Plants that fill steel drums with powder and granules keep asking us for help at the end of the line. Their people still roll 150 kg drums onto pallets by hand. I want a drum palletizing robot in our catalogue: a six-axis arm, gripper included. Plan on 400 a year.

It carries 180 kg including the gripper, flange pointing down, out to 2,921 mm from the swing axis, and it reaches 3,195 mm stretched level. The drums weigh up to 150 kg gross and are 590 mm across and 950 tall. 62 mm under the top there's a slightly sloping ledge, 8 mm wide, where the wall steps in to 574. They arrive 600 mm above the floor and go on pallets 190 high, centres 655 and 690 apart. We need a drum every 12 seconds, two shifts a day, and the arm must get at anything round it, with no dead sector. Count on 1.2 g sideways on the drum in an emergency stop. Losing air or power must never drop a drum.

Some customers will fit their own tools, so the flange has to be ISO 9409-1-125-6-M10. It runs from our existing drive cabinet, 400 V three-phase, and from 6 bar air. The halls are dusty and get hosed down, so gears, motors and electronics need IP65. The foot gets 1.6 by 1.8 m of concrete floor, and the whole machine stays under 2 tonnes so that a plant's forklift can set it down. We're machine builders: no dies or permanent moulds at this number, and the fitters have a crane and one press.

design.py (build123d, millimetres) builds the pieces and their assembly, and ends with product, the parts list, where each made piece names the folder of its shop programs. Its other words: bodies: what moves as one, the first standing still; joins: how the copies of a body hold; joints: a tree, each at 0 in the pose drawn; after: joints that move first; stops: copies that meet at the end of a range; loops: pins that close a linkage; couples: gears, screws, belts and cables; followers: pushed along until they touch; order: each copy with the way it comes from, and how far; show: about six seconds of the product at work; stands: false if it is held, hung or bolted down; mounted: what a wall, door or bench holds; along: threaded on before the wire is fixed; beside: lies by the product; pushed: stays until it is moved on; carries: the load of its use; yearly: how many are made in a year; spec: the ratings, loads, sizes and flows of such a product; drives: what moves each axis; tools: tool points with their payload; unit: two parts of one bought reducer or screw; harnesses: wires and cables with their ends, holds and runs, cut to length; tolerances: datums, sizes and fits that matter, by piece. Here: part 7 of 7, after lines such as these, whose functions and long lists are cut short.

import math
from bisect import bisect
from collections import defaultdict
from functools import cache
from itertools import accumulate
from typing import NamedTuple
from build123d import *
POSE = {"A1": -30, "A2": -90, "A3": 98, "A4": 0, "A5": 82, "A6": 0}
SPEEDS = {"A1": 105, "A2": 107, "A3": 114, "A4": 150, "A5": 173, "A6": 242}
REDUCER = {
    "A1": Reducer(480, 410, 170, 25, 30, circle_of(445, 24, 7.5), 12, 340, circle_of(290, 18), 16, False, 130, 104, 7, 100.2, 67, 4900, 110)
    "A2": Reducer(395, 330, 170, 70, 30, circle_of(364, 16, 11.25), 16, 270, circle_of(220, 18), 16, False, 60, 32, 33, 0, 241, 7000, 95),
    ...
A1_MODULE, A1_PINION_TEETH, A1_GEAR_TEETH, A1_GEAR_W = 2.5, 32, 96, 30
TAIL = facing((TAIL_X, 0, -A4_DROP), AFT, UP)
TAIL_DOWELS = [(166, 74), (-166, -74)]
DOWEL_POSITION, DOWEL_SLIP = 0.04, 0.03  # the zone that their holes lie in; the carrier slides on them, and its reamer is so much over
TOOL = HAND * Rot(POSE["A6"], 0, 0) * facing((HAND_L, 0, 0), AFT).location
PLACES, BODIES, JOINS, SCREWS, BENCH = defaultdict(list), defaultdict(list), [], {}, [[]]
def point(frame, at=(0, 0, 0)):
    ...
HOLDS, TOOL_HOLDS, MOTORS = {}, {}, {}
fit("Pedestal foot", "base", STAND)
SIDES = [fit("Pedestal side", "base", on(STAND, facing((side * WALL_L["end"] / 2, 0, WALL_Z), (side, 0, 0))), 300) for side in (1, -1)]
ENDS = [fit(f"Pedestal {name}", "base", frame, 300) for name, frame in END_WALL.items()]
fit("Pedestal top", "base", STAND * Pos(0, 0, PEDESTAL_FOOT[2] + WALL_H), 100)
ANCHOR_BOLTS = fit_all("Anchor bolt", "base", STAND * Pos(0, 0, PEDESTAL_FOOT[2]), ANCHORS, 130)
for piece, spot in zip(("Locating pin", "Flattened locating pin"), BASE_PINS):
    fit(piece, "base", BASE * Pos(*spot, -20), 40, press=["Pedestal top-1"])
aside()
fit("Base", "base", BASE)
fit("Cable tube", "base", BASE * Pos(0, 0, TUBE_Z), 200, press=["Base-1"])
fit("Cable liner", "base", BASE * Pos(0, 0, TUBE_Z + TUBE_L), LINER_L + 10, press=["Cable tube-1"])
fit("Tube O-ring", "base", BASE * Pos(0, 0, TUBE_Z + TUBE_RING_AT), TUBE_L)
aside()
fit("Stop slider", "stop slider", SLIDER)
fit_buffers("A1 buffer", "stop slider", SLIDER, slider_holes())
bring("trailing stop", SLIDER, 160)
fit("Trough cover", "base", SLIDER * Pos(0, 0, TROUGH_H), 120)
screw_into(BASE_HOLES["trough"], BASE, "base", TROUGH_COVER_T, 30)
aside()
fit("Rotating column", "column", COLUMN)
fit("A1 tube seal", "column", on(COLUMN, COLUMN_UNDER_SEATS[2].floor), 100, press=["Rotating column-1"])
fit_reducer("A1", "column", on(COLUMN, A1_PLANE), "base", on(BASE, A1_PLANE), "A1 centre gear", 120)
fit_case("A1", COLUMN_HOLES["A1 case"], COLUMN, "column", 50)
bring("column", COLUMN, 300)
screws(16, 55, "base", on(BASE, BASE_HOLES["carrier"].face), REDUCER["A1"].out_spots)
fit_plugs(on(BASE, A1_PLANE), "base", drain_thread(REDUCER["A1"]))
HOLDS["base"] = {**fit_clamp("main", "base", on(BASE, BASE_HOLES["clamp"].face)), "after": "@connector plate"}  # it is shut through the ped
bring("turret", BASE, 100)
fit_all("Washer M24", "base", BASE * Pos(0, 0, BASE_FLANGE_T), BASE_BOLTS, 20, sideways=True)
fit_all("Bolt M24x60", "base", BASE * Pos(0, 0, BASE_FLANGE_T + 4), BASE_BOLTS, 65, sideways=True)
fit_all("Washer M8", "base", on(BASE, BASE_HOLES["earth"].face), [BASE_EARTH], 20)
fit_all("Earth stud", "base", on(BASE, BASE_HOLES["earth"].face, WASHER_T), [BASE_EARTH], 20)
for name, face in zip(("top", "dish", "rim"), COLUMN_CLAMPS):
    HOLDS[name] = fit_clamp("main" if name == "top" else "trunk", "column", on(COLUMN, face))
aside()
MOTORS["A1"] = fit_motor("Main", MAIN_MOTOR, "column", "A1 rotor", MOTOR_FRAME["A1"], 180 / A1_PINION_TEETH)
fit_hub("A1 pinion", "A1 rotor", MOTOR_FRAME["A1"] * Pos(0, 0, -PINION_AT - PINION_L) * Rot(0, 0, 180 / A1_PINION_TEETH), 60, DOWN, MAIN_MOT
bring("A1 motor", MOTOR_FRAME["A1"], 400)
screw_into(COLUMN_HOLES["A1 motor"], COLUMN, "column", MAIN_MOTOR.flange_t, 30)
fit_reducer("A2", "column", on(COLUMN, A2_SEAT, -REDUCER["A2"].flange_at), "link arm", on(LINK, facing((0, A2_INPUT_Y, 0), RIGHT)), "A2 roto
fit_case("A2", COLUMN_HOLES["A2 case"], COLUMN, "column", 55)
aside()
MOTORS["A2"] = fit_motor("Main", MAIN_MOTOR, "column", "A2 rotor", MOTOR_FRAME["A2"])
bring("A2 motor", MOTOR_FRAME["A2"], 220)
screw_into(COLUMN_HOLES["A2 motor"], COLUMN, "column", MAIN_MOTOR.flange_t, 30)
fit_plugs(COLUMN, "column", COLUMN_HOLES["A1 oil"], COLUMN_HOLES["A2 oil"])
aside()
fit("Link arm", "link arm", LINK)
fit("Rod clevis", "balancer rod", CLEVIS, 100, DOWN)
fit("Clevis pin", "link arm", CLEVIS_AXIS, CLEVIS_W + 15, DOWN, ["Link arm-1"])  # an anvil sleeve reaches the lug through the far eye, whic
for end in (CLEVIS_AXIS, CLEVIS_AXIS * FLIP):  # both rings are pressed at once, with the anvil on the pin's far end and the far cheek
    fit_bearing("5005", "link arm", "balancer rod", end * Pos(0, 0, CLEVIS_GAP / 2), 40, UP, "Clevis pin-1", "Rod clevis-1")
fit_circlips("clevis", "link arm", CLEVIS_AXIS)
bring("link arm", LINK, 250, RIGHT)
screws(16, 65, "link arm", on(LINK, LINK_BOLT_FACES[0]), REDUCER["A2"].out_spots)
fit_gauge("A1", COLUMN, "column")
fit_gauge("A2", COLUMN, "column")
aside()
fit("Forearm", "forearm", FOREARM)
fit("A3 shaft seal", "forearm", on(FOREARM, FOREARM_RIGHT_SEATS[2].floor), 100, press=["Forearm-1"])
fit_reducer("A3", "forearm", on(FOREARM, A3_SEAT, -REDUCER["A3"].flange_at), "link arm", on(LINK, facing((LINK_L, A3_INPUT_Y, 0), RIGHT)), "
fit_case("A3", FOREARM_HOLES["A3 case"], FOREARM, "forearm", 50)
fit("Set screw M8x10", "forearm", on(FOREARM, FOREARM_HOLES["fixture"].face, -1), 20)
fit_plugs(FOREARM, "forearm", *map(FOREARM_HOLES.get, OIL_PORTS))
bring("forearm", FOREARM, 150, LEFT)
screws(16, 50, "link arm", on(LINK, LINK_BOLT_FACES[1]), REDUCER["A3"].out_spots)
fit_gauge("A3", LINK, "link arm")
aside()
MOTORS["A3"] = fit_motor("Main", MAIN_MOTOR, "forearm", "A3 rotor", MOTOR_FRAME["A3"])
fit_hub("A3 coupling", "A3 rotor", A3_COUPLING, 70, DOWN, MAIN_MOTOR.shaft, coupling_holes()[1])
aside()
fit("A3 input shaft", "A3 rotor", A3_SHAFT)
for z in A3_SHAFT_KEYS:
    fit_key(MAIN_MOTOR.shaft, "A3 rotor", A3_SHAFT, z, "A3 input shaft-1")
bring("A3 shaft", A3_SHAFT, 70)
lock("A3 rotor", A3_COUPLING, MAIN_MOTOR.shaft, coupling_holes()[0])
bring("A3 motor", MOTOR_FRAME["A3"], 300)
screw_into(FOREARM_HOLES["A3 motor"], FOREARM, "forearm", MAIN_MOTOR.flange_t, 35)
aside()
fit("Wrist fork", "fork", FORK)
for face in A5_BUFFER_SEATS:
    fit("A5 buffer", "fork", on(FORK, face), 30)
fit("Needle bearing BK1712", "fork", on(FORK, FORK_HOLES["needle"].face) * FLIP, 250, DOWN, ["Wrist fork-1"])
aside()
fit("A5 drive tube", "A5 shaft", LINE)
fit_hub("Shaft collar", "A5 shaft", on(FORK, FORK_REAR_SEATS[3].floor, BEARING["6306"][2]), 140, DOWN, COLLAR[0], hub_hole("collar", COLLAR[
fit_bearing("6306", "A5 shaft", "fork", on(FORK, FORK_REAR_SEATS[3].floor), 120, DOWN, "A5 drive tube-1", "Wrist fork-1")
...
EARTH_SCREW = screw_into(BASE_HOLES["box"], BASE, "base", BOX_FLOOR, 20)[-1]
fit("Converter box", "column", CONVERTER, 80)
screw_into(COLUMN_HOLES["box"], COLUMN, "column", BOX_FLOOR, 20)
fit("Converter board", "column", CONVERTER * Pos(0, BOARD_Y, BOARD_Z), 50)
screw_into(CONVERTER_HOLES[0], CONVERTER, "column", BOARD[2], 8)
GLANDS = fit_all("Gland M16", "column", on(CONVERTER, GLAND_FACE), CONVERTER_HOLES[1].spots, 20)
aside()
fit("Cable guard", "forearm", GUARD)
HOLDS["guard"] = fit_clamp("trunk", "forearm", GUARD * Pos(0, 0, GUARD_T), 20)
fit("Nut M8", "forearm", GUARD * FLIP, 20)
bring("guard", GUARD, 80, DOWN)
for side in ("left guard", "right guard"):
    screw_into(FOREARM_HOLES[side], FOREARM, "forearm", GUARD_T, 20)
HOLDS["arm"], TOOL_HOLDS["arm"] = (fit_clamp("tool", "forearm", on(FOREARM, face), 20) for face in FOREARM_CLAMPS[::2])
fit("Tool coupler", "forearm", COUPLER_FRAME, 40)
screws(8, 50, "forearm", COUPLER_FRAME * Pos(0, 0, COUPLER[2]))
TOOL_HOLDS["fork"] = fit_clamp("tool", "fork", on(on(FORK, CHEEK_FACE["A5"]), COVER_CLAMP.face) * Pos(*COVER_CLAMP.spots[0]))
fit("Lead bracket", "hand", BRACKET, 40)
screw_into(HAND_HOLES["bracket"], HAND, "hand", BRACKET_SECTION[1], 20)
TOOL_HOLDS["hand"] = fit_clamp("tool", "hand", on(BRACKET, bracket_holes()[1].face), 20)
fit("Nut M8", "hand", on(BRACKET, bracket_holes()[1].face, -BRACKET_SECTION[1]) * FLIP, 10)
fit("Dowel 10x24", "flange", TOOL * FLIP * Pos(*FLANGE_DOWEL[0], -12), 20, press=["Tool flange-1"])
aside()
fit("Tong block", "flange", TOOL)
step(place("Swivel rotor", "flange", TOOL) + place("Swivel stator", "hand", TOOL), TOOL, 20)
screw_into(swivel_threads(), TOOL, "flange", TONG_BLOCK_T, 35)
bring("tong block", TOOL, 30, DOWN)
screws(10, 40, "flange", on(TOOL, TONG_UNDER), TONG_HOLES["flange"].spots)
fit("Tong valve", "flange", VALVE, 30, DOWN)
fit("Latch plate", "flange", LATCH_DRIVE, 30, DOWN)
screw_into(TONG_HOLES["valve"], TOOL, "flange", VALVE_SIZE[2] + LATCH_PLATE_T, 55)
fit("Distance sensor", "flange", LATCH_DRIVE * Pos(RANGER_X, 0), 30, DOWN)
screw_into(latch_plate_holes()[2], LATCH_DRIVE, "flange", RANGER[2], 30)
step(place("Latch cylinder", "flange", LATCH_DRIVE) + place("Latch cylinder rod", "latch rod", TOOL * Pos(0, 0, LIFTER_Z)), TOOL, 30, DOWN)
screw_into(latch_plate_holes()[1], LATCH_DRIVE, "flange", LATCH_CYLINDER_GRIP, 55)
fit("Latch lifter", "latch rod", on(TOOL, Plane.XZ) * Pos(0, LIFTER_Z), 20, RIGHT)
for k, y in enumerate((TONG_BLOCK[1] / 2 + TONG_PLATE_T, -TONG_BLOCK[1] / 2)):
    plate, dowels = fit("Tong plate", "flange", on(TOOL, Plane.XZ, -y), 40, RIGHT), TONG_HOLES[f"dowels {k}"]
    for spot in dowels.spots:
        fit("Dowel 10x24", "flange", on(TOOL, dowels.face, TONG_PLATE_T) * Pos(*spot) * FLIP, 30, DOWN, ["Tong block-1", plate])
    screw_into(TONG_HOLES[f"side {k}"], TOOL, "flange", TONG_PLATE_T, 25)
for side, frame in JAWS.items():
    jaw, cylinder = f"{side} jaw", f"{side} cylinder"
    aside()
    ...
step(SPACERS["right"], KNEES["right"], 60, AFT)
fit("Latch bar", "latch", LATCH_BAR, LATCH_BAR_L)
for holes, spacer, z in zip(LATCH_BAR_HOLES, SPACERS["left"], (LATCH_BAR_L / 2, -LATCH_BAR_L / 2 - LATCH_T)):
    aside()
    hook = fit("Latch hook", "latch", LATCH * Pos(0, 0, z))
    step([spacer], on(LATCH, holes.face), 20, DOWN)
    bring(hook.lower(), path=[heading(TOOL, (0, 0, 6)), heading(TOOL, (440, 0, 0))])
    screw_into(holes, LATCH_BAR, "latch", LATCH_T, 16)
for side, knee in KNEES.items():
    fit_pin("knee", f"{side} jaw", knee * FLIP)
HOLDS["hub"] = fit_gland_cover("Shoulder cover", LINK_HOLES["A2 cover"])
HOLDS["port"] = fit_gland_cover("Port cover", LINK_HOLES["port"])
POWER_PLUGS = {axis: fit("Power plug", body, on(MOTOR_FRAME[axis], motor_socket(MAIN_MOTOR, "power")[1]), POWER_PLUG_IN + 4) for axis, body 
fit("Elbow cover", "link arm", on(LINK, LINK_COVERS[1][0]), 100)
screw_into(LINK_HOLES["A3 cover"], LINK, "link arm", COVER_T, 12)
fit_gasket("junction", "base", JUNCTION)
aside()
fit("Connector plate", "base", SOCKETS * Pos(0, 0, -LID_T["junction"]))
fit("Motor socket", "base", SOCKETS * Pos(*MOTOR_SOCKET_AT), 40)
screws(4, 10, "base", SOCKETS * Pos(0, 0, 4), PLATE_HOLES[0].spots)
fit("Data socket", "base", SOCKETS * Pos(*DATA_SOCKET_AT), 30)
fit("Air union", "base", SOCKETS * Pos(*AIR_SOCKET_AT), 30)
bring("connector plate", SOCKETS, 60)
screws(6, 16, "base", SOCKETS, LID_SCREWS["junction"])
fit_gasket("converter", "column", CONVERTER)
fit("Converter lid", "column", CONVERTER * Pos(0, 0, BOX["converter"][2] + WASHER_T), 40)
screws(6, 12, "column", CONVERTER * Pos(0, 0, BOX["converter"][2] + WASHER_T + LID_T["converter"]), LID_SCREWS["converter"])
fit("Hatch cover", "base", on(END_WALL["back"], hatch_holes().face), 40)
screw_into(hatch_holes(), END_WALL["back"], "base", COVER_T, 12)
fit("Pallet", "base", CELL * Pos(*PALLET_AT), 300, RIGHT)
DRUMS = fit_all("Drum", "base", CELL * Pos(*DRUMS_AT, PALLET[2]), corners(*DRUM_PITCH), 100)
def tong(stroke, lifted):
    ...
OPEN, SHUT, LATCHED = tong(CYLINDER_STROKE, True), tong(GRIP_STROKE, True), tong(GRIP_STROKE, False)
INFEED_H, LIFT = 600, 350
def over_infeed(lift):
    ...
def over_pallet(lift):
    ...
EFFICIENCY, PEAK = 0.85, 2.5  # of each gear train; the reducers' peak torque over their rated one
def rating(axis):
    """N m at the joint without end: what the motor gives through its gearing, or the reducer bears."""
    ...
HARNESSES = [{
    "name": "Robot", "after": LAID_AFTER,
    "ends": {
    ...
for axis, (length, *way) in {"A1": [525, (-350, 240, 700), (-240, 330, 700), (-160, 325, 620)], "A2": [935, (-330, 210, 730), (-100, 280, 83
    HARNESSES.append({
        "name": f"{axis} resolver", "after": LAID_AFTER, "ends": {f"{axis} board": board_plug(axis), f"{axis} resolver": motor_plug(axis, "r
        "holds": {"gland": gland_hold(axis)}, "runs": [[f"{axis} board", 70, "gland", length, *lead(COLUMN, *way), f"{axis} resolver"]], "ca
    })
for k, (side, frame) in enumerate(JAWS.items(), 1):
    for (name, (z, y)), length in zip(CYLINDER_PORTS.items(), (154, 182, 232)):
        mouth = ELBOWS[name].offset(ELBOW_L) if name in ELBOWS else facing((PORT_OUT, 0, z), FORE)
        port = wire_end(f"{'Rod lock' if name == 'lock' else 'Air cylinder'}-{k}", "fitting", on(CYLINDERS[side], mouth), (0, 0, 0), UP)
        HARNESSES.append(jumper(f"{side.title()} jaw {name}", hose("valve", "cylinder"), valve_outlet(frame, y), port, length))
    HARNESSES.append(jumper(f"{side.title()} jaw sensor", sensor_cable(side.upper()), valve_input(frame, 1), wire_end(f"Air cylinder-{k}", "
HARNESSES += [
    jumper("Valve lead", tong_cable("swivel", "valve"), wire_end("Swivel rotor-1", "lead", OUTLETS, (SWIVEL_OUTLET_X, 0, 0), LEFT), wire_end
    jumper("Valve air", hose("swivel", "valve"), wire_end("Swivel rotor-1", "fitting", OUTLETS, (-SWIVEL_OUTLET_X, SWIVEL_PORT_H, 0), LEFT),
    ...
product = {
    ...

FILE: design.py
    "couples": [
        *({"follows": body, "drive": axis, "ratio": sense * REDUCER[axis].ratio, "between": [f"{axis} reducer input-1", f"{axis} reducer carrier-1"], "unit": True}
          for axis, body, sense in (("A1", "A1 centre gear", 1), ("A2", "A2 rotor", 1), ("A3", "A3 rotor", -1), ("A4", "A4 shaft", -1), ("A5", "A5 input", -1), ("A6", "A6 input", -1))),
        {"follows": "A1 rotor", "drive": "A1 centre gear", "ratio": -A1_GEAR_TEETH / A1_PINION_TEETH, "between": ["A1 pinion-1", "A1 reducer input-1"]},
        {"follows": "A4 rotor", "drive": "A4 shaft", "between": [TAIL_WHEEL["A4"], "A4 shaft pulley-1"], "belt": "Motor belt-1"},
        {"follows": "A5 cross shaft", "drive": "A5 input", "between": [CROSS5["pulley"], PULLEY5], "belt": "A5 wrist belt-1"},
        {"follows": "A5 shaft", "drive": "A5 cross shaft", "ratio": 1, "between": ["Bevel gear 30-1", CROSS5["gear"]]},
        {"follows": "A5 rotor", "drive": "A5 shaft", "between": [TAIL_WHEEL["A5"], "A5 shaft pulley-1"], "belt": "Motor belt-2"},
        {"follows": "A6 pivot shaft", "drive": "A6 input", "ratio": 1, "between": [PIVOT6["gear"], INPUT6["gear"]]},
        {"follows": "A6 cross shaft", "drive": "A6 pivot shaft", "between": [CROSS6["pulley"], PIVOT6["pulley"]], "belt": "A6 wrist belt-1"},
        {"follows": "A6 shaft", "drive": "A6 cross shaft", "ratio": -1, "between": ["Bevel gear 17-1", CROSS6["gear"]]},
        {"follows": "A5 idler", "drive": "A5 input", "between": ["Idler roller-1", PULLEY5], "belt": "A5 wrist belt-1", "crossed": True},  # the idlers run on the belts' backs
        {"follows": "A6 idler", "drive": "A6 pivot shaft", "between": ["Idler roller-2", PIVOT6["pulley"]], "belt": "A6 wrist belt-1", "crossed": True},
        *({"follows": f"{axis} tail idler", "drive": f"{axis} shaft", "between": [f"Idler roller-{k + 2}", f"{axis} shaft pulley-1"], "belt": f"Motor belt-{k}", "crossed": True} for k, axis in enumerate(TAIL_IDLERS, 1)),
        {"follows": "right jaw", "drive": "left jaw", "ratio": 1, "between": ["Right toothed finger-1", "Left toothed finger-1"]},  # sectors of five teeth, enough for the jaws' 20 degrees
    ],
    # Weight and payload ask up to 10.5 kN m of A2; the balancer leaves 2 of that to the drive, and 4.9 where it overbalances most
    "drives": [
        *({"joint": axis, "by": list(MOTORS[axis]), "rated": rating(axis), "peak": int(PEAK * rating(axis)), "speed": SPEEDS[axis], "brake": True, **{"A5": {"with": "A4"}, "A6": {"with": "A5"}}.get(axis, {})} for axis in POSE),
        # The tong is one axis: one valve feeds both cylinders, and the jaws' teeth add the right one's force to the left's
        {"joint": "left rod", "by": ["Air cylinder-1", "Air cylinder rod-1"], "rated": 2 * 990, "peak": 2 * 1178, "speed": 150, "brake": True},
        {"joint": "latch rod", "by": ["Latch cylinder-1", "Latch cylinder rod-1"], "rated": 100, "peak": 120, "speed": 300},
    ],
    "tools": [{"on": "Tool flange-1", "at": point(TOOL), "payload_kg": 180}],
    # Rails, all from the cabinet, which is left out; its stop circuit cuts the drives, and the brakes fall in:
    #   400 V three-phase, one drive an axis: X30 1-18 to A1-A3 at 19 A, X30 19-36 to A4-A6 at 8 A, 2.5 times that for seconds; the drives limit and fuse them
    #   earth: a core to each motor, X30 40 to the base, and the stud on the base's foot for the bonding conductor
    #   24 V brakes, 1 A each, from the drives' brake outputs: two cores to each motor
    #   24 V logic, 0.5 A, and RS-485: X31 to the converter board's J7, fused there; its J1-J6 excite and read each motor's resolver and thermistor
    #   24 V and IO-Link, 0.3 A: X30 37-39 through the tool coupler and the swivel to the tong valve, which stays as it is without power, and reports its pressure, both jaw sensors, the latch's switch and the laser
    #   air, 6 bar: the union through the tool coupler and the swivel to the tong valve, and from there to both ends and the rod lock of both cylinders, and to the latch's cylinder
    "harnesses": HARNESSES,
    "order": BENCH[0],
    "show": [
        {"move": tong(0, True), "seconds": 0.2},
        {"move": {**over_infeed(LIFT), **OPEN}, "seconds": 1.2},
        {"move": {**over_infeed(0), **OPEN}, "seconds": 0.6},
        {"move": SHUT, "seconds": 0.3},
        {"move": LATCHED, "seconds": 0.2},
        {"move": {**over_infeed(LIFT), **LATCHED}, "seconds": 0.6},
        {"move": {**over_pallet(LIFT), **LATCHED}, "seconds": 1.6},
        {"move": {**over_pallet(0), **LATCHED}, "seconds": 0.7},
        {"move": SHUT, "seconds": 0.2},
        {"move": OPEN, "seconds": 0.3},
        {"move": {**over_pallet(LIFT), **OPEN}, "seconds": 0.5},
        {"move": {**over_pallet(2 * LIFT), "A4": 25, **OPEN}, "seconds": 0.5},
        {"move": {**dict.fromkeys(POSE, 0), **tong(0, True)}, "seconds": 0.7},
        {"move": tong(0, False), "seconds": 0.2},
    ],
    "carries": [{"on": ["Jaw lip-1", "Jaw lip-2"], "newtons": 1550}],  # the heaviest drum that the payload allows, 150 kg gross, and 5% over: powder or granules; full of liquid it is too heavy for this arm
    "tolerances": {
        "Forearm": {"features": [{"at": point(TAIL.location, (*spot, -5)), "size": "H7", "position": DOWEL_POSITION} for spot in TAIL_DOWELS]},
        "Motor carrier": {"features": [{"at": [*spot, 5], "size": "H7", "position": DOWEL_POSITION} for spot in TAIL_DOWELS]},
        "together": [["Tong block", "Tong plate"]],  # both dowels of a side plate carry load; their holes are reamed through plate and block at assembly
    },
    "stands": False,
    "mounted": ["Pedestal foot-1", *ANCHOR_BOLTS],
    "beside": ["Pallet-1", *DRUMS],
    "spec": {
        "grams": 1093000 + 580000 + 30000,
        "volts": 400, "ip": 65,  # gears, wrist, motors and converter box; base and link arm drain and hold only cables
        "loads": [{"in": "Balancer barrel-1", "bar": 160}],
        "mates": [["Tool flange-1", "PCD 125"]],
    },
}
